Hello,

Our university rehabilitation laboratory needs a powered above-knee prosthetic leg, with a driven knee and ankle, on its own bench stand. Our test wearer has lost his left leg above the knee and climbs stairs one step at a time. We want to study lifting him step over step. We need two a year.

He weighs 81 kg. For him we want 85 N m at the knee when it is bent about 60 degrees, and 113 N m at the ankle as it pushes off from upright. Straightening the knee from 60 degrees should take about a second. The knee must bend from straight to at least 80 degrees. The ankle must tilt at least 25 degrees forward and push off through 10. Other wearers, up to 120 kg (1,180 N), will only stand on it. If power fails, the joints must hold.

His limb measures about 130 x 160 mm near the socket's brim, and he won't wear a belt. Our prosthetist uses standard pyramid couplings, with four M6 screws on a 36 mm square, and needs at least 5 degrees of alignment each way.

An operator will command each joint by hand from 1.5 m away, with a stop within reach, and we record both joint angles. The supply is 12 V and must last 200 steps. The drives must travel with the leg, because it will leave the stand for supervised stair trials. Battery and electronics may stay behind.

It is used indoors. The stand's base must fit a bench space of 1.0 x 0.3 m, and everything together must stay under 25 kg so that two people can move it.

This is a research tool on a middling budget. We take it that you have a general prototype shop, with the usual outside suppliers for machining, plastics, sheet metal, castings, woodwork, electronics and surface treatment.

Regards,
The laboratory manager

---

**What the stair asks of two joints**

There are two load cases. The 81 kg wearer needs lifting: 85 N m at the knee near 60 degrees, and 113 N m at the ankle. The 120 kg wearer only stands, but he may lean onto the forefoot. If his 1,180 N passes 72 mm ahead of the knee, it forces the straight knee backwards with 85 N m. A power cut must not drop anybody.

A motor with a gearbox at each joint comes first to mind. A 150 W motor that peaks at 0.5 N m needs 113 / 0.5 = 226:1 before losses. That gearbox, with a brake, has to fit a joint about 50 mm wide, and every stumble passes through its teeth. A screw drive fits the shank better. A ball screw runs back under load, though, so it needs a brake. A self-locking screw wastes over half its power: the knee's 2.7 kN at 32 mm/s is 86 W, so the motor would have to give more than 170 W.

I choose hydraulic cylinders. Valves hold the load without power, and relief valves limit the force. Each joint gets its own reversible pump, so motor speed and direction control it. One shared pump would need a proportional valve for each joint.

**Cylinders inside a shank**

The knee's rod pin lies 21 mm behind and 23 mm above the axis, a crank of 31 mm. With the cylinder's base pin 199 mm below the axis, the rod is square to the crank at 60 degrees, where the stair asks most. The lever is 18 mm when straight and 26 mm at 90 degrees. Travel to 90 degrees takes 43.3 mm of stroke.

I size the bore at a pump relief of 110 bar, with 9% off for friction:

- 16 mm gives 2.2 kN and 63 N m, which is too weak.
- 25 mm is strong enough, but at 10 cm³/s it moves 20 mm/s and takes 1.4 s for the step.
- 20 mm gives 3.46 kN x 31 mm x 0.91 = 98 N m, and covers the 27.8 mm from 60 degrees to straight in 0.87 s.

The ankle uses the same bore. Its lever is 50 mm upright, and push-off pulls on the rod side: 2.59 kN x 49.7 mm x 0.91 = 117 N m. At 15 degrees of push-off the figure is 114 N m. A stroke of 37.8 mm gives that and 30 degrees forward.

Two 25 mm barrels side by side would fill a 50 mm shank and leave no walls. I therefore stack them, each in its own half, with a pyramid coupling between. That puts 470 mm between the axes and the knee 575 mm above the sole.

The C45 barrels have 2.5 mm walls between their threaded ends. At the 190 bar test the bore sees 19 x (12.5² + 10²) / (12.5² - 10²) = 87 MPa. Rods are chromed 42CrMo4, glands cast iron and pistons bronze. Each piston is pressed from both sides, so its O-ring lies between two back-up rings.

**Oil, pump and motor**

Two 17-tooth gears of module 0.8, 2.97 mm wide, displace about 0.2 cm³ a turn. At 3,300 rpm and after leakage I count on 0.6 l/min. The motor is rated at 0.33 N m, 13 A, for 86 bar. The ankle's 113 N m needs about 106 bar, or roughly 0.41 N m, which is within the motor's 0.5 N m peak.

The pump's cover is also its valve block. It carries load-holding cartridges, pump reliefs at 110 bar and port reliefs at 125 bar. A pilot spool opens the return side only as far as the pump's flow asks, so a load can't run away. A held knee yields at 3.93 kN x 31 mm = 122 N m at 60 degrees, and a held ankle at 2.95 kN x 49.7 mm = 146 N m.

Both power units sit on a printed holder behind the upper shank. Pressure hoses are rated for 210 bar. The 0.2 l reservoir easily covers the few cubic centimetres that the rods displace.

**Printed links with metal where it rubs**

At two a year no mould pays. The shanks need deep inner rooms, which would take long cutters and several set-ups to mill. I print shanks, knee block, holder and foot in ABS. The shanks and knee block lie on their outer sides, so that the layers ring the pins. Steel nut bars slide in behind the couplings, so no coupling screw pulls on a plastic thread. The foot lever is milled aluminium, because its tongue is only 19.2 mm wide.

The straight knee's stop is the hard case. The 85 N m on an 18 mm lever pulls the rod with 4.7 kN. The rod's 6.5 mm thread relief sees 142 MPa, which is easy for 42CrMo4 if it is bought quenched and tempered, with a yield of about 900. The upper shank is less comfortable. Above the base pin only the walls outside the 27 mm cylinder room resist, on about 21 mm of pin: 4,700 / (10 x 21) = 22 MPa of bearing. I estimate 19 MPa of tension along the layers against a strength of 35, still to be tested. But a 120 kg wearer can lean until the ankle yields at 146 N m, and then it is 19 x 146 / 85 = 33 MPa. The rod then pulls with 146 / 0.018 = 8.1 kN, and its relief sees 244 MPa, which its steel still bears. Shanks and knee block must be milled from aluminium instead, with the rooms redrawn so that cutters reach them, which costs more and adds about 1.4 kg.

Each joint pin is 12 mm stainless steel in flanged bronze bushes. A magnet in its head turns under a Hall sensor.

The socket is sintered PA12 with 5 mm walls, drawn to the limb's two known widths. A cast or scan must give its true shape before it is built. Suction holds it on instead of a belt. Its aluminium anchor is therefore tapped blind and potted, which keeps the floor airtight.

**Stand and supply**

A painted MDF base, 900 x 256 mm, carries the leg a little ahead of its middle and the battery at the rear, with the electronics bin on a shelf above. A hand pressing 100 N on the shelf's front edge puts 15 N m on its two pine posts.

Two motors draw 26 A at rated load. If a step takes 2 s of that, 200 steps use 2.9 Ah. I still take an 18 Ah lead-acid battery, since a 7 Ah one would be discharged at nearly four times its capacity per hour. A 30 A fuse and a relay feed the driver board. The stop button on the hand pendant drops the relay, and the valves then hold the joints. Two momentary rockers command knee and ankle.

The driver board is to repeat both angle signals at a four-pole output, each through 10 kΩ, so a short in the recorder draws only 0.5 mA from a sensor. The model has no such output yet, nor the 2 m lead for it that belongs in the box. A recorder input of 1 MΩ reads 1% low, which calibration takes out.

The leads on the stand are too short for the stairs, where ten steps of 170 x 290 mm already measure 3.4 m. The box must therefore also hold 5 m extension leads for motors and sensors, which aren't drawn either. The motors' need 4 mm² cores and a terminal strip at the far end, which is strapped to the motor so that no pull reaches its tabs. At 13 A they lose 0.57 V of the 8.8 V that turn the motor, and the knee's 0.87 s becomes about 0.94 s.

**Putting it together**

Cylinders are built and tested first. The long one is pinned to the knee block, and both go down into the upper shank. The short one goes into the lower shank, followed by the foot lever and its pins. Then the halves are joined, and power units, reservoir and hoses are added, filled and bled. The foot is screwed to the base from above, the leg is set on it, and the socket, battery and electronics follow. To change a motor, the pump comes off first, because it covers the motor's screws. The valve cartridges are reached from outside.

**Check against the request**

- Knee torque: met by calculation, 98 N m at 60 degrees, for short efforts only. The rated figure is 76. It falls to 82 at 90 degrees and 56 when straight.
- Ankle torque: 114 to 117 N m through push-off on paper. The margin depends on the friction estimate, so it is to be tested.
- Step time: 0.87 s at rated flow, or about 0.94 s on the extension leads; to be tested under full load.
- Travel: met by the strokes, with 90 degrees at the knee, and 30 forward and 15 of push-off at the ankle. The hose over the pumps runs close to the fully bent socket, so its clearance is to be tested.
- Standing, 120 kg: missed with the printed links, since 33 MPa comes too near their 35. The couplings are rated for 125 kg, but the ankle yields if the load passes more than 146 / 1.18 = 124 mm ahead of it, and the printed knee stop has no relief valve to protect it. Every wearer needs an overhead fall-arrest harness; it holds the body, not the socket.
- Holding without power: to be tested. The port reliefs' settings cover the 81 kg wearer's stair loads, but a nearly straight knee yields at 70 N m, and slow leakage is unknown. A 120 kg wearer reaches that with his weight 70 / 1.18 = 59 mm behind the knee, so the laboratory must say how far bent he will stand.
- Couplings and alignment: met, with 7 degrees each way.
- Limb side and size: the foot is a left one, and the socket is about 132 x 159 mm inside near the brim; fit and suction are to be tested.
- Hand control and stop: met only behind the stand, where 1.5 m from the leg is 1.0 m from the bin's rim. About 1.6 m of the pendant's cable hangs free of the bin, which is taut beside the leg and too short ahead of it, so the cable must be longer.
- Angle recording: missed until the driver board has its output and the box its lead; they will suit a recorder with 0 to 5 V inputs.
- 12 V and 200 steps: met on charge. Oil temperature is to be tested.
- Stair trials: drives and oil travel with the leg, two screws free the foot, and the extension leads, once made, reach up ten steps. But no wearer may climb on the printed links, so the trials are missed until the aluminium ones are made and the harness hangs above the stairs.
- Bench space: met, 900 x 256 mm.
- Mass: about 20 kg estimated, 21.3 with the boxed leads and 22.7 with the aluminium links too, to be weighed.
- Budget: not costed; parts and outside work must be priced, and the laboratory must name its limit.

Several other weaknesses stay open. The leg is long: a knee usually lies at 0.285 of body height, so 575 mm suits a wearer about 2 m tall. The laboratory must give this wearer's knee height, and if it is lower, the shanks must be redrawn shorter, which takes a new layout of the cylinders, since stacking them sets the length. At an estimated 6.6 kg, or 8 with the aluminium links, it is heavy. It has no free swing, no load sensor and no toe joint. Both motors peaking together can draw 40 A through the 30 A fuse, which may blow after about a second, so the driver board must limit their joint current before then. The fatigue life of the ABS is unknown, and supervising its use doesn't settle that. The foot and the holder stay printed and must first pass a cyclic load test.

**Printed links that can't yet carry a wearer**

The model that follows still has printed links and no fall-arrest harness. The aluminium links, the harness and the tests of foot, holder, standing and holding hold up its release to any wearer.

The links need more than another material. The upper shank's room ends 216 mm below its top, in corners of 9 mm radius, so it has to open to the back for a cutter. Threads in the metal have to replace the nut bars and the melted-in inserts, and the opened walls need their own strength sum. The harness hangs from the building, so the laboratory has to say what can carry it above the bench and the stairs.

design.py (build123d, millimetres) builds the pieces and their assembly, and ends with product, the parts list, where each made piece names the folder of its shop programs. Its other words: bodies: what moves as one, the first standing still; joins: how the copies of a body hold; joints: a tree, each at 0 in the pose drawn; stops: copies that meet at the end of a range; loops: pins that close a linkage; couples: gears, screws, belts and cables; cables: drawn only; order: each copy with the way it comes from, and how far; show: about six seconds of the product at work; beside: lies by the product; carries: the load of its use; yearly: how many are made in a year; spec: the ratings, loads, sizes and flows of such a product; drives: what moves each axis. Part 1 of 3:

FILE: design.py
"""Hydraulic above-knee prosthesis with powered knee and ankle, on its laboratory stand.

The toes point to -x and both joint axes lie along y. Where there are two of a piece, copy 1 serves the knee and copy 2 the ankle.
"""
import math

from build123d import *


UP = (Align.CENTER, Align.CENTER, Align.MIN)
DOWN = (Align.CENTER, Align.CENTER, Align.MAX)
X, Y, Z = Vector(1, 0, 0), Vector(0, 1, 0), Vector(0, 0, 1)
SIDES = (-1, 1)
FLIP = Rot(180, 0, 0)

# ---- Axes
BOARD_T = 36  # base and shelf of the stand
ANKLE_H = 105  # sole to ankle
SHANK_L = 470
ANKLE_Z = BOARD_T + ANKLE_H
KNEE_Z = ANKLE_Z + SHANK_L
KNEE_BENT, KNEE_TRAVEL = 5, 90
PUSH_OFF, FORWARD_TILT = 15, 30  # the ankle's travel to either side of upright

# ---- Prosthetic adapters: the four-hole face is M6 on a 36 square, the receiver takes four M8 set screws
ADAPTER_W, ADAPTER_T, ADAPTER_R, ADAPTER_GAP = 50, 4.5, 7, 24
HOLE_PAIR = [s * 18 for s in SIDES]
FOUR_HOLES = [(x, y) for x in HOLE_PAIR for y in HOLE_PAIR]
DOME_R, DOME_CENTRE, DOME_TOP = 24, -11.4, 10.5
PYRAMID_W, PYRAMID_H, PYRAMID_LEAN = 13, 10.5, 11
RING_D, RING_H, RING_ROOM, RING_TAPER = 37, 17, 27.5, 14  # the pyramid tilts 7 degrees each way in it
SET_Z, SET_L = 15, 12
FOOT_ADAPTER_D, FOOT_BOSS_D, FOOT_BOSS_H = 46, 16, 10
BAR_L, BAR_W, BAR_T, BAR_PLAY = 46, 9.5, 5, 0.4  # steel nut bars slide into the prints from the inner side
BLOCK_BAR, SHANK_BAR = 6.5, 15.5  # how deep they lie under the adapter

# ---- Joint pins
PIN_D, PIN_HALF, PIN_HEAD_D, PIN_HEAD_H, PIN_TAP, PIN_DRILL = 11.96, 25.4, 15, 4, 11, 14
TONGUE_BORE, PIN_FLAT, PIN_FLAT_SPAN = 12, 5.4, (-3, 13.5)  # the pin slides in, and a set screw on its flat makes it turn with the tongue
KEY_ANGLE, KEY_Y, KEY_INSERT_R, KEY_L = 160, (10.3, 0), 15, 10  # that screw, on the unloaded side of the knee's and the ankle's pin
BUSH_BORE, BUSH_SEAT, BUSH_L, FLANGE_D, FLANGE_T, END_PLAY = 12, 14, 8.5, 20, 1, 0.4
DOWEL_D, DOWEL_BORE = 9.97, 10  # the cylinders' pins
BASE_PIN_L, BASE_FLANGE_D, BASE_FLANGE_T, KEEPER_R = 48, 24, 2.5, 9  # a screw through its flange keeps it from turning and walking
ROD_PIN_L, LEVER_PIN_L, DOWEL_FLAT, DOWEL_FLAT_L = 27, 19, 4.5, 7  # a set screw holds each in its rod eye, and it turns in the cheeks' bushes
PULLER_TAP, PULLER_DRILL = 6, 8  # M4, to draw the knee's rod pin
CHEEK_BUSH_D, CHEEK_BUSH_L, CHEEK_SEAT, LEVER_BUSH_D, LEVER_BUSH_L = 14, 8, 14.2, 12, 4
MAGNET_D, MAGNET_H = 6, 3
SENSOR_D, SENSOR_H, SENSOR_EAR, SENSOR_EAR_T = 24, 9, 16.5, 3
PILOT_D, PILOT_L = 2.3, 7.8  # for the 2.9 tapping screws
SEAM_W, SEAM_DEEP = 1, 0.4

# ---- Lower shank, from the ankle axis
LOWER_W, LOWER_TOP, LOWER_R = 52, 208, 3
LOWER_SLOT, LOWER_SLOT_TOP, LOWER_ROOM, LOWER_FRONT = 22, 27, 27, 7
LOWER_BACK_OPEN, LOWER_SEAM_Z = 150, 88
ANKLE_BASE = Vector(0, 0, 172.5)  # the short cylinder's upper pin
ANKLE_LEVER = Vector(48, 0, 13)  # its rod pin: 25 of stroke tilts the shank 30 degrees forward

# ---- Upper shank, from the knee axis
UPPER_W, UPPER_R, UPPER_FOOT_W, UPPER_FOOT_H = 50, 2.5, 54, 16
UPPER_BOTTOM = LOWER_TOP + ADAPTER_GAP - SHANK_L
UPPER_SEAM_Z, UPPER_FLARE = -58, -160  # it widens from the second down
FORK_W, FORK_FRONT, FORK_FLOOR, NOTCH_Z = 32, -21, -40, -3
UPPER_ROOM, UPPER_ROOM_R, PORT_WAY, BARREL_WAY, BARREL_WAY_Z = 39, 9, 21, 27, -135
KNEE_BASE = Vector(-7, 0, -199)  # the long cylinder's lower pin
KNEE_LEVER = Vector(21, 0, 23)  # its rod pin with the knee straight: a crank of 31, square to the rod at 60 degrees
TANK_SCREWS = (-153, -141)

# ---- Knee block and foot lever, from their axes
BLOCK_L, BLOCK_W, BLOCK_T, BLOCK_TOP, BLOCK_NOSE, BLOCK_SLOT_TOP = 52, 50, 15, 51, 20.5, 28
BLOCK_LUG, BLOCK_WEB, BLOCK_EYE_TOP, BLOCK_SIDE_PLAY = 17, 21, 33, 0.5
LUG_FROM, LUG_TO = -36, 26  # the lug's arc runs out into the nose and into the plate's top edge with no notch, since the straight knee's stop pulls on it
LEVER_TOP, LEVER_T, LEVER_NOSE, LEVER_EYE, LEVER_ROOT_R, LEVER_HEEL_R, LEVER_SLOT, LEVER_SLOT_X = -31, 12, 16, 10, 3, 10, 11.2, 29.5
LEVER_W, LEVER_LEAD = LOWER_SLOT - 2 * (FLANGE_T + END_PLAY), 0.3
EYE_W, EYE_SLOT = 11, 12

# ---- Cylinders: 20 bore, 10 rod; z runs from the base pin along the rod, and the ports face +x
BORE, BARREL_D, ROD_D, ROD_BORE = 20, 25, 9.95, 10  # the rod is 9.97 once it is chromed
CAP_THREAD, CAP_THREAD_L, RELIEF_L, SPIGOT_D, SPIGOT_L = 22, 8, 2, 19.95, 16
GROOVE_D, GROOVE_W, CAP_GROOVE = 17.6, 2.15, 11.7  # for O-ring 17.5 x 1.5
BASE_EYE_R, BASE_NECK, BASE_SHOULDER, BASE_PORT = 10, 11, 23, 17
GLAND_L, GLAND_PORT, GLAND_ROOM, GLAND_ROOM_TO, ROD_GROOVE_D, ROD_GROOVE, WIPER_D, WIPER_L = 24, 6, 12, 8.5, 12.4, 16, 14, 3
PORT_FLAT = 11.5
PISTON_D, PISTON_L, PISTON_GROOVE, GUIDE_D, GUIDE_AT, GUIDE_W = 19.9, 12, 1.3, 17, 6.6, 4.15
BACK_UP_T = 1  # the piston is pressed from both sides, so its O-ring lies between two back-up rings, which close the gap to the bore
PISTON_GROOVE_W = GROOVE_W + 2 * BACK_UP_T
STUD_D, STUD_L, STUD_RELIEF_D, CENTRE_L = 8, 11, 6.5, 2  # M8 x 1
EYE_R, EYE_L, EYE_SHANK, EYE_BLEND, EYE_BORE, EYE_TAP, EYE_DRILL = 9, 23, 13, 5, 12, 12.5, 14.5
EYE_BUSH_D, EYE_BUSH_BORE = 12.04, 10.03  # the bore closes to 10 as it is pressed in
KNEE_STROKE, ANKLE_STROKE, KNEE_ROD_L, ANKLE_ROD_L = 43.3, 37.8, 106.5, 79.6
KNEE_BARREL_L, ANKLE_BARREL_L = (2 * SPIGOT_L + PISTON_L + s for s in (KNEE_STROKE, ANKLE_STROKE))
PORT_STUD_H, UNION_L, HOSE_END_H, HOSE_END_L = 14, 11, 20, 32  # the stud brings the union nut out of the shank
WASHER_T, M5_STUD_L, M8_STUD_L = 1, 6, 7  # every fitting stands on a bonded seal
M8_SEAL_D, COLLAR_T = 12, 1  # a port relief's collar bears all round on the seal's steel ring, and shuts its lip in

# ---- Holder, from the knee axis
HOLDER_FRONT, HOLDER_CHEEK, HOLDER_BACK_T, HOLDER_BACK_W, HOLDER_FIT = 4, 4, 5, 80, 0.25
HOLDER_WAY, HOLDER_WAY_Z = 24, -110  # for the knee cylinder's head and its fitting
HOLDER_BOTTOM, HOLDER_CHEEK_TOP, HOLDER_TOP = -157, -62, -55
SHELF_TOP, SHELF_T, SHELF_W, SHELF_BACK, GUSSET_H, GUSSET_FRONT = -121, 10, 158, 81, 27, 23
HOLDER_SIDE_SCREWS = [(16, -89), (16, -112)]  # x, z
HOLDER_BACK_SCREWS = [(s * 18.5, z) for z in (-71, -145) for s in SIDES]  # y, z
HOLDER_SPARE_HOLE = (12, -133)

# ---- Power units; a unit's origin lies on the shelf under the gears' mesh, and its -y is outward
PUMP_X, PUMP_Y, PUMP_L, PUMP_W, PUMP_CORNER = 58, 51, 38, 40, 2
BELL_H, BODY_H, VALVE_H = 37, 12, 43
PUMP_BOLTS = [(i * 14, j * 15) for i in SIDES for j in SIDES]
BELL_TAP, BELL_DRILL, BELL_BOSS_L, BELL_BOSS_W = 12, 15, 36, 24  # the boss reaches through the shelf to the motor's face
BELL_SCREWS = [(x, y) for x, y in PUMP_BOLTS if y < 0]  # they hold it to the shelf from below, beside the motor
WEEP_D, WEEP_Y, WEEP_Z = 2.5, 0.8, 28  # oil here tells of a worn shaft seal
MODULE, TEETH, GEAR_W, BACKLASH = 0.8, 17, 2.97, 0.05  # 0.2 cm3 a turn
GEAR_Y = MODULE * TEETH / 2
CHAMBER_D, CHAMBER_H, KIDNEY_L, KIDNEY_W = 15.28, 3, 16.4, 4  # 0.03 of end play, and 0.04 at the tips, of which the journals' play takes half
TRAP_LAND, TRAP_W, TRAP_H, TRAP_REACH = 2.2, 2, 0.6, 6  # grooves let out the oil that two pairs of teeth shut in; the land is one base pitch, seen along x
JOURNAL_D, JOURNAL_BORE, JOURNAL_L = 5.97, 6, 4.3
PUMP_BUSH_D, PUMP_BUSH_L, PUMP_BUSH_SEAT, JOURNAL_ROOM_D, JOURNAL_ROOM = 8, 4, 4.1, 6.5, 7
DRIVE_SHAFT_L, TANG_L, TANG_W = 25.5, 7.5, 2.9  # the tang floats in the coupler's slot
BLEED_D, BLEED_CROSS_D, BLEED_Z, SEAL_ROOM_D, SEAL_ROOM_H = 2, 1.5, -6.2, 8, 1.6  # hollow shafts lead the lower journals' oil, from behind the shaft seal too, up to the drain
FACE_RING_D, FACE_GROOVE_W, FACE_GROOVE_H = 32.5, 2, 1.15  # for O-ring 31 x 1.5
PUMP_DOWEL_X, PUMP_DOWEL_DEEP, PUMP_DOWEL_BORE, PUMP_DOWEL_SLIP = 12.3, 4.5, 2.97, 3.02
SEAL_D, SEAL_H, BELL_BORE, BODY_SPIGOT_H = 12, 4, 15, 2
GALLERY_X, GALLERY_D, DRAIN_Z, DRAIN_TAP, DRAIN_DRILL = 5.5, 2.8, 5.8, 5.5, 7.5
CHECK_Y, CHECK_Z, RELIEF_Y, RELIEF_Z, VALVE_BORE, TANK_WAY_D = 3, 12, -3.5, 30, 6, 3.5
PORT_TAP, PORT_DRILL, RELIEF_DRILL = 8, 9.5, 14.5  # M8 x 1 cavities
SHOCK_X, SHOCK_Y, SHOCK_BORE_L, SHOCK_FEED_D, SPILL_Z, PLUG_TAP = 10.7, 5.5, 18.5, 2.5, 30.5, 6.5  # the port reliefs, and their common spill way to the tank port
SPOOL_D, SPOOL_LAND, SPOOL_PIN_D, SPOOL_L = 5.97, 5, 1.5, 15  # 1.5 of travel lifts a poppet fully, and the land is still clear of the gallery
RELIEF_NOSE, CHECK_NOSE, NOSE_TIP, NOSE_GROOVE_D, NOSE_GROOVE_W = 18.4, 13, 1.2, 4.4, 1.3  # the cartridges, from under their heads; for O-ring 4.5 x 1
MOTOR_D, MOTOR_L, MOTOR_PILOT, PILOT_H, MOTOR_SCREW_X, MOTOR_SHAFT, MOTOR_SHAFT_L, MOTOR_FLAT = 42, 100, 19, 3, 13, 5, 20, 2
COUPLER_D, COUPLER_L, COUPLER_BORE_L, COUPLER_SLOT, COUPLER_SLOT_H, COUPLER_SCREW_Z = 13, 27, 15, 3, 7, 6
MOTOR_SCREW_SINK, MOTOR_CAP, CHECK_HEAD = 9, 5, 9
LONG_ELBOW, SHORT_ELBOW, ELBOW_LEG, SUCTION_ELBOW, DRAIN_ELBOW = 19, 9, 64, 27, 15

# ---- Reservoir and suction lines, from the knee axis
TANK_X, TANK_LOBE_R, TANK_LOBE_Y, TANK_BOTTOM, TANK_H, TANK_WAIST, TANK_SEAM = -64, 22, 19, -132, 82, 42, 60
NECK_D, NECK_H, NECK_Y, TANK_LUG_T = 36, 25, 15, 3
TEES = [Vector(-53, 15, -194), Vector(-67, -26, -176)]
BARB_D, HOSE_BORE, HOSE_D, CUFF_L, CUFF_FROM, BARB_CUFF = 7.5, 7, 11.5, 18, 7, 23

# ---- Socket, from the knee axis with the knee straight; rows of z, front, back, left, right
SOCKET_END = BLOCK_TOP + ADAPTER_GAP
SOCKET_ROWS = [(SOCKET_END, -27, 29, -34, 40), (92, -31, 34, -48, 51), (112, -41, 40, -58, 59), (135, -59, 48, -62, 64), (160, -72, 56, -64, 67), (195, -74, 64, -66, 70),
               (235, -69, 71, -68, 73), (280, -61, 78, -71, 78), (325, -55, 85, -77, 84), (372, -51, 91, -82, 87), (420, -48, 94, -84, 88)]
SOCKET_WALL, SOCKET_FLOOR = 5, 118
BRIM_Y = (-100, -86, -72, -50, -20, 15, 50, 75, 100)  # the brim: rows of x and the heights at these y
BRIM_ROWS = [(-75, (382, 380, 376, 366, 351, 336, 326, 322, 320)), (-30, (398, 396, 393, 381, 357, 334, 324, 324, 324)), (18, (406, 406, 404, 390, 362, 342, 334, 333, 333)),
             (60, (402, 400, 396, 382, 356, 344, 349, 349, 348)), (110, (380, 378, 374, 362, 347, 344, 353, 355, 355))]
VALVE_AT, VALVE_DIP, VALVE_TURN = Vector(-75, -7, 158), 12, 8
SEAT_D, SEAT_L, SEAT_FLANGE_D, SEAT_FLANGE_T, SEAT_MOUTH_D, SEAT_SHOULDER = 30, 11, 37, 2.5, 20, 4.5
SEAT_THREAD, SEAT_RING_D, VALVE_HEAD = 14, 17.8, 2.5  # M14 x 1, and O-ring 14 x 1.5 under the valve's head
ANCHOR_D, ANCHOR_T, ANCHOR_Z, ANCHOR_TAP, ANCHOR_DRILL = 63, 16, 101, 11.5, 13.2  # potted in epoxy and tapped blind, so that the floor is airtight

# ---- Foot, from the sole; rows of z, toe, heel, half width in front and behind, shift of the toes
FOOT_ROWS = [(-2, -184, 50, 43, 25, 8), (8, -196, 59, 49, 32, 9), (16, -183, 62, 49, 35, 9), (24, -148, 63, 46, 36, 8), (32, -119, 63, 42, 37, 6),
             (41, -96, 61, 39, 38, 4), (51, -77, 58, 37, 38, 2), (62, -60, 54, 36, 37, 0), (72, -49, 50, 35, 36, 0)]
FOOT_FACE = ANKLE_H + LEVER_TOP - LEVER_T - ADAPTER_GAP
POCKET_FLOOR_W, POCKET_RIM_W, KEY_WAY_D, KEY_TROUGH = 55, 62, 10, 70  # the pocket flares for 7 degrees of alignment, and a long key reaches each set screw
FOOT_SEAT_D, FOOT_SEAT_T, FOOT_SLEEVE_D, FOOT_BOLT_HOLE = 52, 6, 24, 11  # the M10 bolt clamps adapter, seat and washer metal to metal
FOOT_WASHER_D, FOOT_WASHER_T, FOOT_SINK = 44, 4, 16
HOLD_DOWNS, HOLD_DOWN_Z = [(-75, s * 16) for s in SIDES], 20  # two M6 fix it to the stand from above

# ---- Stand
STAND_FRONT, STAND_BACK, STAND_NEAR, STAND_FAR = -360, 540, -156, 100
TOP_L, TOP_W, TOP_Z = 168, 200, 326
TOP_AT = Vector(STAND_BACK - TOP_L / 2, STAND_NEAR + TOP_W / 2, TOP_Z - BOARD_T)
POST_T, POST_W, POST_H = 28, 60, TOP_Z - 2 * BOARD_T
POSTS = [(STAND_BACK - POST_T / 2, TOP_AT.Y + s * (TOP_W - POST_W) / 2) for s in SIDES]
PEG_D, PEG_L, PEG_Y, PEG_HOLE = 8, 40, 16, 21
TEE_NUT_D, TEE_NUT_SEAT, TEE_NUT_SINK = 7.5, 20, 14
BATTERY, BATTERY_AT, TERMINAL_X, TERMINAL_Y, TERMINAL_SINK = (77, 181, 167), Vector(470, -62, BOARD_T), -27, 79, 12
BATTERY_LID = 20
BIN_L, BIN_W, BIN_H, BIN_WALL, BIN_AT = 116, 158, 96, 3, Vector(466, -41, TOP_Z)
VENT_W, VENT_H, VENT_PITCH, VENT_Z = 3, 52, 14, 50
TAPE_W, TAPE_T, TAPES_FRONT, TAPE_BACK, TAPE_ALONG_RIM = 22, 0.2, (-58, 56), -66, 85
RELAY_Y, RELAY_Z, RELAY_W, RELAY_H, RELAY_TAB, RELAY_BLADE, RELAY_DEEP = 20, 50, 28, 25, 23, 8, 36
BIN_SCREWS, BIN_PILOT, BIN_PILOT_L = [(35, s * 45) for s in SIDES], 2.5, 15  # they take the pull of the cables
CLIPS_X, CLIP_W, CLIP_GAP, CLIP_WALL = (408, 477), 24, 7, 1.5  # strain relief on the shelf's far edge
FUSE_AT, FUSE_L, FUSE_H = Vector(330, -84, BOARD_T), 36, 16
STRIPS_AT, STRIP, STRIP_PITCH = [Vector(225, 82, BOARD_T), Vector(240, 50, BOARD_T)], (22, 22, 17), 12  # where the motors' leads meet their cables

PENDANT_L, PENDANT_W, PENDANT_H, PENDANT_R, PENDANT_WALL, LID_T, LID_SINK = 110, 44, 52, 5, 3, 5, 2.8
PENDANT_SCREWS = [(i * (PENDANT_L / 2 - PENDANT_R), j * (PENDANT_W / 2 - PENDANT_R)) for i in SIDES for j in SIDES]
STOP_X, STOP_HOLE, ROCKER_X, ROCKER_HOLE, ROCKER_PITCH, ROCKER_DEEP = 27, 22.3, (-10, -32), (13, 19.3), 7, 17
CORD_Z, CORD_HOLE, PENDANT_AT = 16, 12.3, Vector(574, 5, 0)

# ---- Driver board, from its middle
PCB_L, PCB_W, PCB_T, PCB_Z = 96, 136, 1.6, 10
PCB_HOLES = [(i * 43, j * 63) for i in SIDES for j in (-1, 0, 1)]
SUPPLY_PLUG, MOTOR_PLUGS = (0, 59), [(-24, 59), (24, 59)]
SENSOR_PLUGS, ROCKER_PLUGS = [(-27, -60), (-11, -60)], [(11, -60), (27, -60)]
POWER_PITCH, POWER_PLUG_H, SENSOR_PITCH, SENSOR_PLUG_H = 7.2, 10.5, 2.5, 7.5  # XT60 and JST XH
ROCKER_PLUG_PITCH, ROCKER_PLUG_H = 3.96, 10.5  # JST VH: a rocker's lead fits no sensor's socket, where it would short the 5 V


# ================================================================ Helpers
def frame(at, z, x=None):
    """A place whose z points along z."""
    return Location(Plane(Vector(at), x_dir=x, z_dir=z))


def point(place, x=0, y=0, z=0):
    return (place * Pos(x, y, z)).position


def way(place, x=0, y=0, z=0):
    return point(place, x, y, z) - place.position


def polygon(points, plane=Plane.XZ):
    with BuildSketch(plane) as sketch:
        with BuildLine():
            Polyline(*points, close=True)
        make_face()
    return sketch.sketch


def turn(points, mode=Mode.ADD):
    """Revolves a half section, given as (radius, z), about z."""
    revolve(polygon(points), Axis.Z, mode=mode)


def ring(bore, d, length, edge=0.0):
    """The half section of a sleeve, with its outer edges broken."""
    outer = [(d / 2 - edge, 0), (d / 2, edge), (d / 2, length - edge), (d / 2 - edge, length)] if edge else [(d / 2, 0), (d / 2, length)]
    return [(bore / 2, 0), *outer, (bore / 2, length)]


def groove(outer, root, z, width):
    return [(outer / 2, z), (root / 2, z), (root / 2, z + width), (outer / 2, z + width)]


def hole(at, along, d, depth, tip=False, lead=0.0):
    """A hole from at. tip: it ends in a drill's 118 degree point; lead: the chamfer at its mouth."""
    with Locations(frame(at, along)):
        Cylinder(d / 2, depth, align=UP, mode=Mode.SUBTRACT)
        if lead:
            Cone(d / 2 + lead, d / 2, lead, align=UP, mode=Mode.SUBTRACT)
        if tip:
            with Locations((0, 0, depth)):
                Cone(d / 2, 0, d / 2 / math.tan(math.radians(59)), align=UP, mode=Mode.SUBTRACT)


def tapped(at, along, d, pitch, thread, drilled):
    hole(at, along, d - pitch, drilled, tip=True)
    hole(at, along, d, thread)


def rod(at, along, d, length):
    with Locations(frame(at, along)):
        Cylinder(d / 2, length, align=UP)


def hexagon(at, along, flats, length, mode=Mode.ADD):
    with BuildSketch(Plane(Vector(at), z_dir=along)) as sketch:
        RegularPolygon(flats / 2, 6, major_radius=False)
    extrude(sketch.sketch, length, mode=mode)


def slab(x, y, z, mode=Mode.ADD):
    """A box between two x, two y and two z."""
    with Locations((sum(x) / 2, sum(y) / 2, sum(z) / 2)):
        Box(*(abs(b - a) for a, b in (x, y, z)), mode=mode)


def rounded(length, width, radius, z=0.0):
    with BuildSketch(Plane.XY.offset(z)) as sketch:
        RectangleRounded(length, width, radius)
    return sketch.sketch


def both(width):
    return (-width / 2, width / 2)


def adapter_holes(z, along, under):
    """Clearance for an adapter's screws, and the slots of its two nut bars, that far under the face."""
    for x, y in FOUR_HOLES:
        hole((x, y, z), along, 6.6, under + BAR_T + 1.5)
    half, top = (BAR_W + BAR_PLAY) / 2, z + along.Z * under
    for x in HOLE_PAIR:
        slab((x - half, x + half), (-(BAR_L + BAR_PLAY) / 2, BAR_L), (top, top + along.Z * (BAR_T + BAR_PLAY)), Mode.SUBTRACT)


def pin_hole(at, width, d, lead=0.5):
    """A cross hole along y, with a lead-in on both sides."""
    for s in SIDES:
        hole(Vector(at) + Y * s * width / 2, -Y * s, d, width / 2, lead=lead)


def base_pin_seat(at, width):
    """The pin's bore, and on the inner side the spot face of its flange with the pilot hole for the screw."""
    face = Vector(at) + Y * UPPER_W / 2
    pin_hole(at, width, DOWEL_BORE)
    hole(face, Y, BASE_FLANGE_D + 1, width / 2)
    hole(face + X * KEEPER_R, -Y, PILOT_D, PILOT_L)


def seam(length, width, radius, z):
    """A fine groove all round."""
    with BuildSketch(Plane.XY.offset(z)) as sketch:
        Rectangle(length + 2, width + 2)
        RectangleRounded(length - 2 * SEAM_DEEP, width - 2 * SEAM_DEEP, radius - SEAM_DEEP, mode=Mode.SUBTRACT)
    extrude(sketch.sketch, SEAM_W, mode=Mode.SUBTRACT)


def bush_seats(width, slot):
    for s in SIDES:
        hole(Y * s * slot / 2, Y * s, BUSH_SEAT, width / 2, lead=0.4)
        hole((s * SENSOR_EAR, width / 2, 0), -Y, PILOT_D, PILOT_L)


KEY_WAY = X.rotate(Axis.Y, -KEY_ANGLE)  # from a joint's axis to its pin's set screw


# ================================================================ Links
def make_upper_shank():
    half = UPPER_W / 2
    with BuildPart() as part:
        with BuildSketch(Plane.XZ):
            Circle(half)
            Rectangle(UPPER_W, -UPPER_FLARE, align=(Align.CENTER, Align.MAX))
        extrude(amount=half, both=True)
        fillet([e for e in part.edges() if abs(abs(e.center().Y) - half) < 0.01 and e.center().Z > UPPER_FLARE + 1], UPPER_R)
        loft([rounded(w, w, UPPER_R, z) for w, z in ((UPPER_W, UPPER_FLARE), (UPPER_FOOT_W, UPPER_BOTTOM + UPPER_FOOT_H), (ADAPTER_W, UPPER_BOTTOM))], ruled=True)
        seam(UPPER_W, UPPER_W, UPPER_R, UPPER_SEAM_Z)
        # the fork, and the U-shaped notch in its front wall
        slab((FORK_FRONT, UPPER_W), both(FORK_W), (FORK_FLOOR, UPPER_W), Mode.SUBTRACT)
        with BuildSketch(Plane.YZ):
            with Locations((0, NOTCH_Z + FORK_W)):
                SlotOverall(2 * FORK_W, FORK_W, rotation=90)
        extrude(amount=-UPPER_W, mode=Mode.SUBTRACT)
        # room for the cylinder, its eye, its head, which leans out at the back, and its lower port
        floor = KNEE_BASE.Z + 7.5
        extrude(rounded(UPPER_ROOM, BARREL_WAY, UPPER_ROOM_R, floor), FORK_FLOOR - floor, mode=Mode.SUBTRACT)
        with Locations(KNEE_BASE):
            Box(2 * BASE_EYE_R + 2, EYE_SLOT, 2 * BASE_EYE_R + 2, mode=Mode.SUBTRACT)
        slab((0, UPPER_W), both(BARREL_WAY), (BARREL_WAY_Z, FORK_FLOOR), Mode.SUBTRACT)
        slab((0, UPPER_W), both(PORT_WAY), (KNEE_BASE.Z, floor + 17), Mode.SUBTRACT)
        base_pin_seat(KNEE_BASE, UPPER_FOOT_W)
        bush_seats(UPPER_W, FORK_W)
        adapter_holes(UPPER_BOTTOM, Z, SHANK_BAR)
        for s in SIDES:
            for x, z in HOLDER_SIDE_SCREWS:
                hole((x, s * half, z), -Y * s, 6, half - 10)
        for y, z in HOLDER_BACK_SCREWS:
            hole((half, y, z), -X, 6, 8)
        for z in TANK_SCREWS:
            hole((-half, 0, z), X, 5, 8)
    return part.part


def make_lower_shank():
    half = LOWER_W / 2
    with BuildPart() as part:
        with BuildSketch(Plane.XZ):
            Circle(half)
            Rectangle(LOWER_W, LOWER_TOP, align=(Align.CENTER, Align.MIN))
        extrude(amount=half, both=True)
        fillet([e for e in part.edges() if abs(abs(e.center().Y) - half) < 0.01 and e.center().Z < LOWER_TOP - 1], LOWER_R)
        chamfer(part.faces().sort_by(Axis.Z)[-1].edges(), 0.8)
        slab(both(2 * LOWER_W), both(LOWER_SLOT), (-LOWER_W, LOWER_SLOT_TOP), Mode.SUBTRACT)
        # the cylinder leans out through the open back
        roof = ANKLE_BASE.Z - 7.5
        room = [(LOWER_FRONT - half, LOWER_SLOT_TOP), (LOWER_FRONT - half, roof), (half - 5, roof), (half - 5, LOWER_BACK_OPEN), (LOWER_W, LOWER_BACK_OPEN), (LOWER_W, LOWER_SLOT_TOP)]
        extrude(polygon(room), LOWER_ROOM / 2, both=True, mode=Mode.SUBTRACT)
        with Locations(ANKLE_BASE):
            Box(2 * BASE_EYE_R + 2, EYE_SLOT, 2 * BASE_EYE_R + 2, mode=Mode.SUBTRACT)
        slab((0, LOWER_W), both(PORT_WAY), (LOWER_BACK_OPEN, ANKLE_BASE.Z), Mode.SUBTRACT)
        base_pin_seat(ANKLE_BASE, LOWER_W)
        bush_seats(LOWER_W, LOWER_SLOT)
        for s in SIDES:
            hole(Y * s * half, -Y * s, PIN_HEAD_D + 2, half - UPPER_W / 2)
            slab((LOWER_R - half, half - LOWER_R), (s * half, s * (half - SEAM_DEEP)), (LOWER_SEAM_Z, LOWER_SEAM_Z + SEAM_W), Mode.SUBTRACT)
        adapter_holes(LOWER_TOP, -Z, SHANK_BAR)
    return part.part


def make_knee_block():
    """Its tongue turns in the upper shank. A web between the two cheeks carries the knee pin, and the lug behind it is the crank."""
    tongue, crank, under = FORK_W - 2 * (FLANGE_T + END_PLAY), FORK_W - 2 * BLOCK_SIDE_PLAY, BLOCK_TOP - BLOCK_T
    with BuildPart() as part:
        with BuildSketch(Plane.XZ) as side:
            with BuildLine():
                nose = CenterArc((0, 0), BLOCK_NOSE, 180, 180 + LUG_FROM)
                lug = CenterArc((KNEE_LEVER.X, KNEE_LEVER.Z), BLOCK_LUG, LUG_FROM, LUG_TO - LUG_FROM)
                Line(nose @ 1, lug @ 0)
                Polyline(lug @ 1, (BLOCK_L / 2, BLOCK_TOP), (-BLOCK_NOSE, BLOCK_TOP), nose @ 0)
            make_face()
        extrude(amount=tongue / 2, both=True)
        with BuildSketch(Plane.XZ):  # above the bushes' flanges it fills the fork
            add(side.sketch_local)
            Rectangle(2 * BLOCK_L, FLANGE_D + 2, mode=Mode.SUBTRACT)
            Rectangle(2 * BLOCK_L, BLOCK_L, align=(Align.CENTER, Align.MAX), mode=Mode.SUBTRACT)
        extrude(amount=crank / 2, both=True)
        extrude(rounded(BLOCK_L, BLOCK_W, 2, under), BLOCK_T)
        with BuildSketch(Plane.XZ):
            for x, top in ((-BLOCK_L / 2, BLOCK_SLOT_TOP), (BLOCK_L / 2, BLOCK_EYE_TOP), (BLOCK_L, under)):
                with Locations((x, top)):
                    Rectangle(BLOCK_L, 2 * BLOCK_L, align=(Align.CENTER, Align.MAX))
            Circle(BLOCK_WEB / 2, mode=Mode.SUBTRACT)
            Rectangle(BLOCK_WEB, BLOCK_L, align=(Align.CENTER, Align.MIN), mode=Mode.SUBTRACT)
        extrude(amount=EYE_SLOT / 2, both=True, mode=Mode.SUBTRACT)
        pin_hole((0, 0, 0), tongue, TONGUE_BORE)
        hole(Y * KEY_Y[0], KEY_WAY, 3.2, KEY_INSERT_R)
        hole(Y * KEY_Y[0] + KEY_WAY * (KEY_INSERT_R - 5), KEY_WAY, 4, BLOCK_NOSE)
        hole(KNEE_LEVER + Y * crank / 2, -Y, CHEEK_SEAT, (crank + EYE_SLOT) / 2 + CHEEK_BUSH_L, lead=0.4)  # blind in the outer cheek
        adapter_holes(BLOCK_TOP, -Z, BLOCK_BAR)
    return part.part


def lever_outline():
    """The foot lever from the side: plate, nose round the ankle pin, and tail round the rod's pin."""
    half, bottom, eye = ADAPTER_W / 2, LEVER_TOP - LEVER_T, (ANKLE_LEVER.X, ANKLE_LEVER.Z)
    with BuildSketch(Plane.XZ) as side:
        with BuildLine():
            nose = CenterArc((0, 0), LEVER_NOSE, 100, 65)
            tail = CenterArc(eye, LEVER_EYE, -40, 140)
            Line(tail @ 1, nose @ 0)
            Polyline(nose @ 1, (-half, LEVER_TOP), (-half, bottom), (half, bottom), (half, LEVER_TOP + 2 * LEVER_ROOT_R), tail @ 0)
        make_face()
        fillet(side.vertices().group_by(Axis.X)[-3].sort_by(Axis.Y)[-1], LEVER_HEEL_R)
    return side.sketch


def make_foot_lever():
    """Its tongue turns in the lower shank, and its tail is forked for the rod eye."""
    with BuildPart() as part:
        extrude(lever_outline(), ADAPTER_W / 2, both=True)
        with BuildSketch(Plane.YZ) as steps:
            with Locations([(s * (LEVER_W + ADAPTER_W) / 2, LEVER_TOP) for s in SIDES]):
                RectangleRounded(ADAPTER_W, 2 * ADAPTER_W, LEVER_ROOT_R, align=(Align.CENTER, Align.MIN))
        extrude(steps.sketch, 2 * ADAPTER_W, both=True, mode=Mode.SUBTRACT)
        fillet([e for e in part.edges().filter_by(Axis.Z) if abs(e.center().Y) > ADAPTER_W / 2 - 0.01], ADAPTER_R)
        slab((LEVER_SLOT_X, 2 * ADAPTER_W), both(LEVER_SLOT), both(2 * ADAPTER_W), Mode.SUBTRACT)
        pin_hole((0, 0, 0), LEVER_W, TONGUE_BORE, LEVER_LEAD)
        pin_hole(ANKLE_LEVER, LEVER_W, LEVER_BUSH_D, LEVER_LEAD)
        hole(Y * KEY_Y[1], KEY_WAY, 3, LEVER_NOSE + 1)
        for x, y in FOUR_HOLES:
            hole((x, y, LEVER_TOP), -Z, 6, LEVER_T)
    return part.part


def make_nut_bar():
    with BuildPart() as part:
        Box(BAR_W, BAR_L, BAR_T, align=DOWN)
        for y in HOLE_PAIR:
            hole(Y * y, -Z, 6, BAR_T)
    return part.part


def make_holder():
    back, inner = UPPER_W / 2, UPPER_W / 2 + HOLDER_FIT
    outer, under = back + HOLDER_CHEEK, SHELF_TOP - SHELF_T
    with BuildPart() as part:
        slab((GUSSET_FRONT, SHELF_BACK), both(SHELF_W), (under, SHELF_TOP))
        fillet(part.edges().filter_by(Axis.Z).group_by(Axis.X)[-1], 24)
        slab((HOLDER_FRONT, back), both(2 * outer), (HOLDER_BOTTOM, HOLDER_CHEEK_TOP))
        slab((back, back + HOLDER_BACK_T), both(HOLDER_BACK_W), (HOLDER_BOTTOM, HOLDER_TOP))
        for s in SIDES:
            gusset = [(s * outer, SHELF_TOP), (s * SHELF_W / 2, SHELF_TOP), (s * outer, SHELF_TOP + GUSSET_H)]
            extrude(polygon(gusset, Plane.YZ.offset(GUSSET_FRONT)), back + HOLDER_BACK_T - GUSSET_FRONT, dir=X)
        slab((0, back), both(2 * inner), (HOLDER_BOTTOM, HOLDER_TOP), Mode.SUBTRACT)
        for s in SIDES:
            for x, z in HOLDER_SIDE_SCREWS:  # seats for ISO 10642 M5
                hole((x, s * outer, z), -Y * s, 5.5, HOLDER_CHEEK, lead=2.85)
            hole((HOLDER_SPARE_HOLE[0], s * outer, HOLDER_SPARE_HOLE[1]), -Y * s, 4, HOLDER_CHEEK)
            for x, y in BELL_SCREWS:
                hole((PUMP_X + x, s * (PUMP_Y - y), SHELF_TOP), -Z, 4.5, SHELF_T)
        with BuildSketch(Plane.XY.offset(SHELF_TOP)):  # windows for the bell housings' bosses
            with Locations([(PUMP_X, s * (PUMP_Y - GEAR_Y)) for s in SIDES]):
                SlotOverall(BELL_BOSS_L + 2 * HOLDER_FIT, BELL_BOSS_W + 2 * HOLDER_FIT)
        extrude(amount=-SHELF_T, mode=Mode.SUBTRACT)
        for y, z in HOLDER_BACK_SCREWS:
            hole((back + HOLDER_BACK_T, y, z), -X, 5.5, HOLDER_BACK_T, lead=2.85)
        with BuildSketch(Plane.YZ.offset(back)):
            with Locations((0, HOLDER_TOP)):
                RectangleRounded(HOLDER_WAY, 2 * (HOLDER_TOP - HOLDER_WAY_Z), HOLDER_WAY / 4)
        extrude(amount=HOLDER_BACK_T, mode=Mode.SUBTRACT)
    return part.part


def oval(z, front, back, left, right, wall=0.0):
    with BuildSketch(Plane.XY.offset(z)) as sketch:
        with BuildLine():
            turns = [math.radians(a) for a in range(0, 360, 30)]
            Spline([((front + back) / 2 + ((back - front) / 2 - wall) * math.cos(t), (left + right) / 2 + ((right - left) / 2 - wall) * math.sin(t)) for t in turns], periodic=True)
        make_face()
    return sketch.sketch


def brim(x, heights):
    """What is trimmed off above the brim, in one plane across the socket."""
    with BuildSketch(Plane.YZ.offset(x)) as sketch:
        with BuildLine():
            line = Spline(list(zip(BRIM_Y, heights)))
            top = SOCKET_ROWS[-1][0] + 20
            Polyline(line @ 1, (BRIM_Y[-1], top), (BRIM_Y[0], top), line @ 0)
        make_face()
    return sketch.sketch


VALVE_IN = X.rotate(Axis.Y, -VALVE_DIP).rotate(Axis.Z, VALVE_TURN)  # into the socket, along the valve


def make_socket():
    with BuildPart() as part:
        loft([oval(*row) for row in SOCKET_ROWS])
        with Locations(frame(VALVE_AT, VALVE_IN)):
            Cone(SEAT_FLANGE_D / 2 + 4, SEAT_FLANGE_D / 2 + 14, 2 * SEAT_L, align=UP)
        loft([brim(*row) for row in BRIM_ROWS], mode=Mode.SUBTRACT)
        floor = (SOCKET_FLOOR, -41, 41, -54, 54)
        loft([oval(*row, wall=SOCKET_WALL) for row in (floor, *SOCKET_ROWS[3:])], mode=Mode.SUBTRACT)
        hole(VALVE_AT, VALVE_IN, SEAT_FLANGE_D + 4, SEAT_FLANGE_T)
        hole(VALVE_AT, VALVE_IN, SEAT_D + 0.2, 2 * SEAT_L)
        hole((0, 0, ANCHOR_Z), Z, ANCHOR_D + 0.4, SOCKET_FLOOR - ANCHOR_Z + 2)
        for x, y in FOUR_HOLES:
            hole((x, y, SOCKET_END), Z, 6.6, ANCHOR_Z - SOCKET_END)
    return part.part


def footprint(z, toe, heel, ball, back, shift):
    """The foot's outline at one height: a full oval that widens from heel to ball, with the big toe toward +y."""
    points = []
    for t in (math.radians(a) for a in range(-180, 180, 20)):
        u, v = (math.copysign(abs(c) ** 0.8, c) for c in (math.cos(t), math.sin(t)))
        fore = (1 - u) / 2
        points.append((heel + (toe - heel) * fore, v * (back + (ball - back) * fore) + shift * fore ** 3))
    with BuildSketch(Plane.XY.offset(z)) as sketch:
        with BuildLine():
            Spline(points, periodic=True)
        make_face()
    return sketch.sketch


def make_foot():
    with BuildPart() as part:
        loft([footprint(*row) for row in FOOT_ROWS])
        split(bisect_by=Plane.XY)  # the flat sole
        loft([rounded(w, w, ADAPTER_R + (w - ADAPTER_W) / 2, z) for w, z in ((POCKET_FLOOR_W, FOOT_FACE), (POCKET_RIM_W, FOOT_ROWS[-1][0]))], mode=Mode.SUBTRACT)
        hole(Z * FOOT_FACE, -Z, FOOT_SEAT_D + 0.4, FOOT_SEAT_T, lead=0.5)
        hole((0, 0, 0), Z, FOOT_SLEEVE_D + 0.4, FOOT_FACE)
        hole((0, 0, 0), Z, FOOT_WASHER_D + 1, FOOT_SINK)
        screws = [Pos(0, 0, FOOT_FACE + ADAPTER_GAP) * FLIP * screw for screw in SET_SCREWS]
        for place in screws:
            hole(place.position, way(place, z=1), KEY_WAY_D, -FOOT_ROWS[1][1])
        with Locations(frame(point(screws[2], z=KEY_TROUGH), way(screws[2], z=1), Y)):  # the front one runs out in a trough along the instep
            Box(KEY_WAY_D, 2 * KEY_WAY_D, -FOOT_ROWS[1][1], align=(Align.CENTER, Align.MAX, Align.MIN), mode=Mode.SUBTRACT)
        for x, y in HOLD_DOWNS:
            hole((x, y, 0), Z, 6.6, HOLD_DOWN_Z)
            hole((x, y, HOLD_DOWN_Z), Z, 13, ANKLE_H)
        skin = part.faces().sort_by(SortBy.AREA)[-1]
        fillet([e for mouth in skin.inner_wires() for e in mouth.edges()], 1.2)
    return part.part


# ================================================================ Fittings of socket and foot, and the pins
SEAT_BORE = [(SEAT_MOUTH_D / 2, 0), (SEAT_MOUTH_D / 2, SEAT_SHOULDER), (SEAT_RING_D / 2, SEAT_SHOULDER), (SEAT_RING_D / 2, SEAT_SHOULDER + FACE_GROOVE_H), (SEAT_THREAD / 2, SEAT_SHOULDER + FACE_GROOVE_H)]
SEAT_SECTION = [*SEAT_BORE[::-1], (SEAT_FLANGE_D / 2 - 0.8, 0), (SEAT_FLANGE_D / 2, 0.8), (SEAT_FLANGE_D / 2, SEAT_FLANGE_T), (SEAT_D / 2, SEAT_FLANGE_T),
                (SEAT_D / 2, SEAT_L - 0.5), (SEAT_D / 2 - 0.5, SEAT_L), (SEAT_THREAD / 2, SEAT_L)]
FOOT_SEAT_L = FOOT_FACE - FOOT_SINK
FOOT_SEAT_SECTION = [(FOOT_BOLT_HOLE / 2, -FOOT_SEAT_L), (FOOT_SLEEVE_D / 2 - 0.5, -FOOT_SEAT_L), (FOOT_SLEEVE_D / 2, 0.5 - FOOT_SEAT_L), (FOOT_SLEEVE_D / 2, -FOOT_SEAT_T), (FOOT_SEAT_D / 2, -FOOT_SEAT_T),
                     (FOOT_SEAT_D / 2, -0.5), (FOOT_SEAT_D / 2 - 0.5, 0), (FOOT_BOSS_D / 2 + 0.1, 0), (FOOT_BOSS_D / 2 + 0.1, -FOOT_BOSS_H - 0.5), (FOOT_BOLT_HOLE / 2, -FOOT_BOSS_H - 0.5)]
BASE_PIN_SECTION = [(0, -BASE_PIN_L), (DOWEL_D / 2 - 0.5, -BASE_PIN_L), (DOWEL_D / 2, 0.5 - BASE_PIN_L), (DOWEL_D / 2, 0), (BASE_FLANGE_D / 2, 0),
                    (BASE_FLANGE_D / 2, BASE_FLANGE_T - 0.3), (BASE_FLANGE_D / 2 - 0.3, BASE_FLANGE_T), (0, BASE_FLANGE_T)]
PIN_SECTION = [(0, -PIN_HALF), (PIN_D / 2 - 0.4, -PIN_HALF), (PIN_D / 2, 1 - PIN_HALF), (PIN_D / 2, PIN_HALF), (PIN_HEAD_D / 2, PIN_HALF),
               (PIN_HEAD_D / 2, PIN_HALF + PIN_HEAD_H - 0.4), (PIN_HEAD_D / 2 - 0.4, PIN_HALF + PIN_HEAD_H), (0, PIN_HALF + PIN_HEAD_H)]
BUSH_SECTION = [(BUSH_BORE / 2, -FLANGE_T), (FLANGE_D / 2, -FLANGE_T), (FLANGE_D / 2, 0), (BUSH_SEAT / 2 + 0.03, 0), (BUSH_SEAT / 2 + 0.03, BUSH_L - 0.8),
                (BUSH_SEAT / 2 - 0.27, BUSH_L), (BUSH_BORE / 2, BUSH_L)]


def make_valve_seat():
    with BuildPart() as part:
        turn(SEAT_SECTION)
    return part.part


def make_anchor():
    with BuildPart() as part:
        turn(ring(0, ANCHOR_D, ANCHOR_T, 0.5))
        for x, y in FOUR_HOLES:
            tapped((x, y, 0), Z, 6, 1, ANCHOR_TAP, ANCHOR_DRILL)
    return part.part


def make_foot_seat():
    with BuildPart() as part:
        turn(FOOT_SEAT_SECTION)
    return part.part


def make_foot_washer():
    with BuildPart() as part:
        turn(ring(FOOT_BOLT_HOLE, FOOT_WASHER_D, FOOT_WASHER_T))
    return part.part


def make_joint_pin():
    with BuildPart() as part:
        turn(PIN_SECTION)
        tapped(-Z * PIN_HALF, Z, 5, 0.8, PIN_TAP, PIN_DRILL)
        hole(Z * (PIN_HALF + PIN_HEAD_H), -Z, MAGNET_D + 0.1, MAGNET_H)
        slab((PIN_FLAT, PIN_D), both(PIN_D), PIN_FLAT_SPAN, Mode.SUBTRACT)
    return part.part


def make_base_pin():
    with BuildPart() as part:
        turn(BASE_PIN_SECTION)
        hole(X * KEEPER_R, Z, 3.2, BASE_FLANGE_T)
    return part.part


def eye_pin(length):
    """A pin about the origin, with the flat for the rod eye's set screw."""
    turn([(r, z - length / 2) for r, z in ring(0, DOWEL_D, length, 0.5)])
    slab((DOWEL_FLAT, DOWEL_D), both(DOWEL_D), both(DOWEL_FLAT_L), Mode.SUBTRACT)


def make_rod_pin():
    with BuildPart() as part:
        eye_pin(ROD_PIN_L)
        tapped(Z * ROD_PIN_L / 2, -Z, 4, 0.7, PULLER_TAP, PULLER_DRILL)
    return part.part


def make_lever_pin():
    with BuildPart() as part:
        eye_pin(LEVER_PIN_L)
    return part.part


def make_cheek_bush():
    with BuildPart() as part:
        turn(ring(EYE_BUSH_BORE, CHEEK_BUSH_D, CHEEK_BUSH_L, 0.3))
    return part.part


def make_joint_bush():
    with BuildPart() as part:
        turn(BUSH_SECTION)
    return part.part


# ================================================================ Cylinders
# From a cap's shoulder into the barrel: relief, M22 x 1, then the spigot with its O-ring
SPIGOT = [(BARREL_D / 2, 0), (CAP_THREAD / 2 - 0.75, 0), (CAP_THREAD / 2 - 0.75, RELIEF_L), (CAP_THREAD / 2, RELIEF_L), (CAP_THREAD / 2, CAP_THREAD_L - 1), (SPIGOT_D / 2, CAP_THREAD_L),
          *groove(SPIGOT_D, GROOVE_D, CAP_GROOVE, GROOVE_W), (SPIGOT_D / 2, SPIGOT_L - 0.5), (SPIGOT_D / 2 - 0.5, SPIGOT_L)]
# From a barrel's end inward: M22 x 1, relief, and a lead-in for the seals
MOUTH_THREAD, MOUTH_RELIEF_D, MOUTH_LEAD = 8.3, 22.2, 11.5
MOUTH = [(CAP_THREAD / 2, 0), *groove(CAP_THREAD, MOUTH_RELIEF_D, MOUTH_THREAD, RELIEF_L)[:3], (CAP_THREAD / 2 - 0.5, MOUTH_THREAD + RELIEF_L), (BORE / 2, MOUTH_LEAD)]
# From a rod's shoulder outward: relief, M8 x 1 and the centre hole
STUD = [(ROD_D / 2, -1), (ROD_D / 2 - 0.3, 0), (STUD_RELIEF_D / 2, 0), (STUD_RELIEF_D / 2, RELIEF_L), (STUD_D / 2, RELIEF_L), (STUD_D / 2, STUD_L - 0.7), (STUD_D / 2 - 0.7, STUD_L),
        (CENTRE_L * math.tan(math.radians(30)), STUD_L), (0, STUD_L - CENTRE_L)]


def barrel(length):
    with BuildPart() as part:
        turn([*MOUTH[::-1], *ring(0, BARREL_D, length, 0.3)[1:-1], *[(r, length - t) for r, t in MOUTH]])
    return part.part


def make_knee_barrel():
    return barrel(KNEE_BARREL_L)


def make_ankle_barrel():
    return barrel(ANKLE_BARREL_L)


def make_cylinder_base():
    with BuildPart() as part:
        Sphere(BASE_EYE_R)
        Cylinder(BASE_EYE_R, BASE_NECK, align=UP)
        for s in SIDES:
            slab(both(BARREL_D), (s * EYE_W / 2, s * BARREL_D), (-BARREL_D, BASE_NECK), Mode.SUBTRACT)
        turn([(0, BASE_NECK), (BARREL_D / 2 - 0.5, BASE_NECK), (BARREL_D / 2, BASE_NECK + 0.5), *[(r, BASE_SHOULDER + t) for r, t in SPIGOT], (0, BASE_SHOULDER + SPIGOT_L)])
        for s in SIDES:  # spanner flats; the port's seal sits on one
            slab((s * PORT_FLAT, s * BARREL_D), both(BARREL_D), (0, BASE_SHOULDER), Mode.SUBTRACT)
        hole(-Y * EYE_W / 2, Y, EYE_BORE, EYE_W)
        hole(Z * (BASE_SHOULDER + SPIGOT_L), -Z, 3, BASE_SHOULDER + SPIGOT_L - BASE_PORT + 1, tip=True)
        tapped((PORT_FLAT, 0, BASE_PORT), -X, 5, 0.8, 7, PORT_FLAT)
    return part.part


def make_gland():
    """It is tried in its own barrel as turned, with both caps tight, and scribed in line with the base's port; flats and port are cut to that mark."""
    with BuildPart() as part:
        outside = [*[(r, -t) for r, t in SPIGOT[::-1]], (BARREL_D / 2, GLAND_L - 1), (BARREL_D / 2 - 1, GLAND_L)]
        inside = [(GLAND_ROOM / 2, -SPIGOT_L), (GLAND_ROOM / 2, GLAND_ROOM_TO), (ROD_BORE / 2, GLAND_ROOM_TO + 0.6), *groove(ROD_BORE, ROD_GROOVE_D, ROD_GROOVE, GROOVE_W),
                  (ROD_BORE / 2, GLAND_L - WIPER_L), (WIPER_D / 2, GLAND_L - WIPER_L), (WIPER_D / 2, GLAND_L)]
        turn(outside + inside[::-1])
        for s in SIDES:
            slab((s * PORT_FLAT, s * BARREL_D), both(BARREL_D), (0, GLAND_L), Mode.SUBTRACT)
        hole((PORT_FLAT, 0, GLAND_PORT), -X, 5, PORT_FLAT - 4)
    return part.part


def make_piston():
    with BuildPart() as part:
        plain = ring(STUD_D, PISTON_D, PISTON_L, 0.4)
        turn([*plain[:3], *groove(PISTON_D, GROOVE_D, PISTON_GROOVE, PISTON_GROOVE_W), *groove(PISTON_D, GUIDE_D, GUIDE_AT, GUIDE_W), *plain[3:]])
    return part.part


def piston_rod(length):
    with BuildPart() as part:
        turn([*[(r, -t) for r, t in STUD[::-1]], *[(r, length + t) for r, t in STUD]])
    return part.part


def make_knee_rod():
    return piston_rod(KNEE_ROD_L)


def make_ankle_rod():
    return piston_rod(ANKLE_ROD_L)

def make_rod_eye():
    with BuildPart() as part:
        with BuildSketch(Plane.XZ) as side:
            Circle(EYE_R)
            Rectangle(EYE_SHANK, EYE_L, align=(Align.CENTER, Align.MAX))
            fillet(side.vertices().group_by(Axis.Y)[1], EYE_BLEND)
            Circle(DOWEL_BORE / 2, mode=Mode.SUBTRACT)
        extrude(amount=EYE_W / 2, both=True)
        hole((0, 0, 0), X, 4, EYE_R)
        tapped(-Z * EYE_L, Z, STUD_D, 1, EYE_TAP, EYE_DRILL)
    return part.part


def make_eye_bush():
    with BuildPart() as part:
        turn(ring(EYE_BUSH_BORE, EYE_BUSH_D, EYE_W, 0.3))
    return part.part


# ================================================================ Gear pumps
def pump_outline():
    return rounded(PUMP_L, PUMP_W, PUMP_CORNER)


def make_bell_housing():
    with BuildPart() as part:
        extrude(pump_outline(), BELL_H)
        with BuildSketch():
            with Locations((0, GEAR_Y)):
                SlotOverall(BELL_BOSS_L, BELL_BOSS_W)
        extrude(amount=-SHELF_T)
        hole((0, GEAR_Y, BELL_H), -Z, BELL_BORE, BELL_H + SHELF_T, lead=0.3)
        hole((0, GEAR_Y, -SHELF_T), Z, MOTOR_PILOT + 0.03, PILOT_H + 0.5)
        for s in SIDES:
            hole((s * MOTOR_SCREW_X, GEAR_Y, BELL_H), -Z, 4.5, BELL_H + SHELF_T)
            hole((s * MOTOR_SCREW_X, GEAR_Y, BELL_H), -Z, 7.5, MOTOR_SCREW_SINK)
        for x, y in PUMP_BOLTS:
            tapped((x, y, BELL_H), -Z, 4, 0.7, BELL_TAP, BELL_DRILL)
        for x, y in BELL_SCREWS:
            tapped((x, y, 0), Z, 4, 0.7, BELL_TAP, BELL_DRILL)
        hole((-PUMP_L / 2, WEEP_Y, WEEP_Z), X, WEEP_D, PUMP_L / 2, tip=True)
    return part.part


def make_pump_body():
    with BuildPart() as part:
        extrude(pump_outline(), BODY_H)
        rod((0, GEAR_Y, 0), -Z, BELL_BORE - 0.05, BODY_SPIGOT_H)
        with BuildSketch(Plane.XY.offset(BODY_H)):
            with Locations((0, GEAR_Y), (0, -GEAR_Y)):
                Circle(CHAMBER_D / 2)
            SlotOverall(KIDNEY_L, KIDNEY_W)
        extrude(amount=-CHAMBER_H, mode=Mode.SUBTRACT)
        with BuildSketch(Plane.XY.offset(BODY_H - CHAMBER_H)):
            with Locations([(s * (TRAP_REACH + TRAP_LAND / 2) / 2, 0) for s in SIDES]):
                SlotOverall(TRAP_REACH - TRAP_LAND / 2, TRAP_W)
        extrude(amount=-TRAP_H, mode=Mode.SUBTRACT)
        with BuildSketch(Plane.XY.offset(BODY_H)):
            Circle((FACE_RING_D + FACE_GROOVE_W) / 2)
            Circle((FACE_RING_D - FACE_GROOVE_W) / 2, mode=Mode.SUBTRACT)
        extrude(amount=-FACE_GROOVE_H, mode=Mode.SUBTRACT)
        hole((0, GEAR_Y, BODY_H), -Z, JOURNAL_ROOM_D, BODY_H)
        hole((0, GEAR_Y, -BODY_SPIGOT_H), Z, SEAL_D, SEAL_H)
        hole((0, GEAR_Y, -BODY_SPIGOT_H), Z, SEAL_ROOM_D, SEAL_H + SEAL_ROOM_H)
        hole((0, -GEAR_Y, BODY_H), -Z, JOURNAL_ROOM_D, CHAMBER_H + JOURNAL_ROOM)
        for s in SIDES:
            hole((0, s * GEAR_Y, BODY_H), -Z, PUMP_BUSH_D, CHAMBER_H + PUMP_BUSH_SEAT)
            hole((s * PUMP_DOWEL_X, 0, BODY_H), -Z, PUMP_DOWEL_BORE, PUMP_DOWEL_DEEP)
            hole((s * PUMP_DOWEL_X, 0, BODY_H), -Z, 2.8, PUMP_DOWEL_DEEP + 0.5, tip=True)
        for x, y in PUMP_BOLTS:
            hole((x, y, 0), Z, 4.5, BODY_H)
    return part.part


def make_valve_block():
    """The pump's cover. A gallery rises from each side of the mesh to a load-holding valve and, above it, a relief and make-up valve.
    From the cylinder's side of each holding valve a drilling rises to a port relief in the top, which spills to the tank port."""
    with BuildPart() as part:
        extrude(pump_outline(), VALVE_H)
        for s in SIDES:
            hole((0, s * GEAR_Y, 0), Z, PUMP_BUSH_D, PUMP_BUSH_SEAT)
            hole((0, s * GEAR_Y, 0), Z, JOURNAL_ROOM_D, JOURNAL_ROOM)
            hole((s * PUMP_DOWEL_X, 0, 0), Z, PUMP_DOWEL_SLIP, PUMP_DOWEL_DEEP)
            hole((s * PUMP_DOWEL_X, 0, 0), Z, 2.8, PUMP_DOWEL_DEEP + 0.5, tip=True)
            hole((s * GALLERY_X, 0, 0), Z, GALLERY_D, RELIEF_Z, tip=True)
            tapped((s * PUMP_L / 2, CHECK_Y, CHECK_Z), -X * s, 8, 1, PORT_TAP, PORT_DRILL)
            tapped((s * PUMP_L / 2, RELIEF_Y, RELIEF_Z), -X * s, 8, 1, PORT_TAP, RELIEF_DRILL)
            top = (s * SHOCK_X, SHOCK_Y, VALVE_H)
            tapped(top, -Z, 8, 1, PORT_TAP, RELIEF_DRILL)
            hole(top, -Z, VALVE_BORE, SHOCK_BORE_L, tip=True)
            hole(top, -Z, SHOCK_FEED_D, VALVE_H - CHECK_Z - 1, tip=True)
        for y, z in ((CHECK_Y, CHECK_Z), (RELIEF_Y, RELIEF_Z)):  # for the pilot spool, and for the cartridges' noses
            hole((-PUMP_L / 2, y, z), X, VALVE_BORE, PUMP_L)
        tapped((PUMP_L / 2, SHOCK_Y, SPILL_Z), -X, 4, 0.7, PLUG_TAP, PUMP_L / 2 + SHOCK_X)  # the spill way, which is plugged
        tapped((0, -PUMP_W / 2, RELIEF_Z), Y, 8, 1, PORT_TAP, PORT_DRILL)  # tank port
        hole((0, -PUMP_W / 2, RELIEF_Z), Y, TANK_WAY_D, PUMP_W / 2 + SHOCK_Y, tip=True)
        tapped((0, -PUMP_W / 2, DRAIN_Z), Y, 5, 0.8, DRAIN_TAP, DRAIN_DRILL)  # the journals' drain
        hole((0, -PUMP_W / 2, DRAIN_Z), Y, 2.5, PUMP_W / 2 + GEAR_Y - 1)
        for x, y in PUMP_BOLTS:
            hole((x, y, 0), Z, 4.5, VALVE_H)
    return part.part
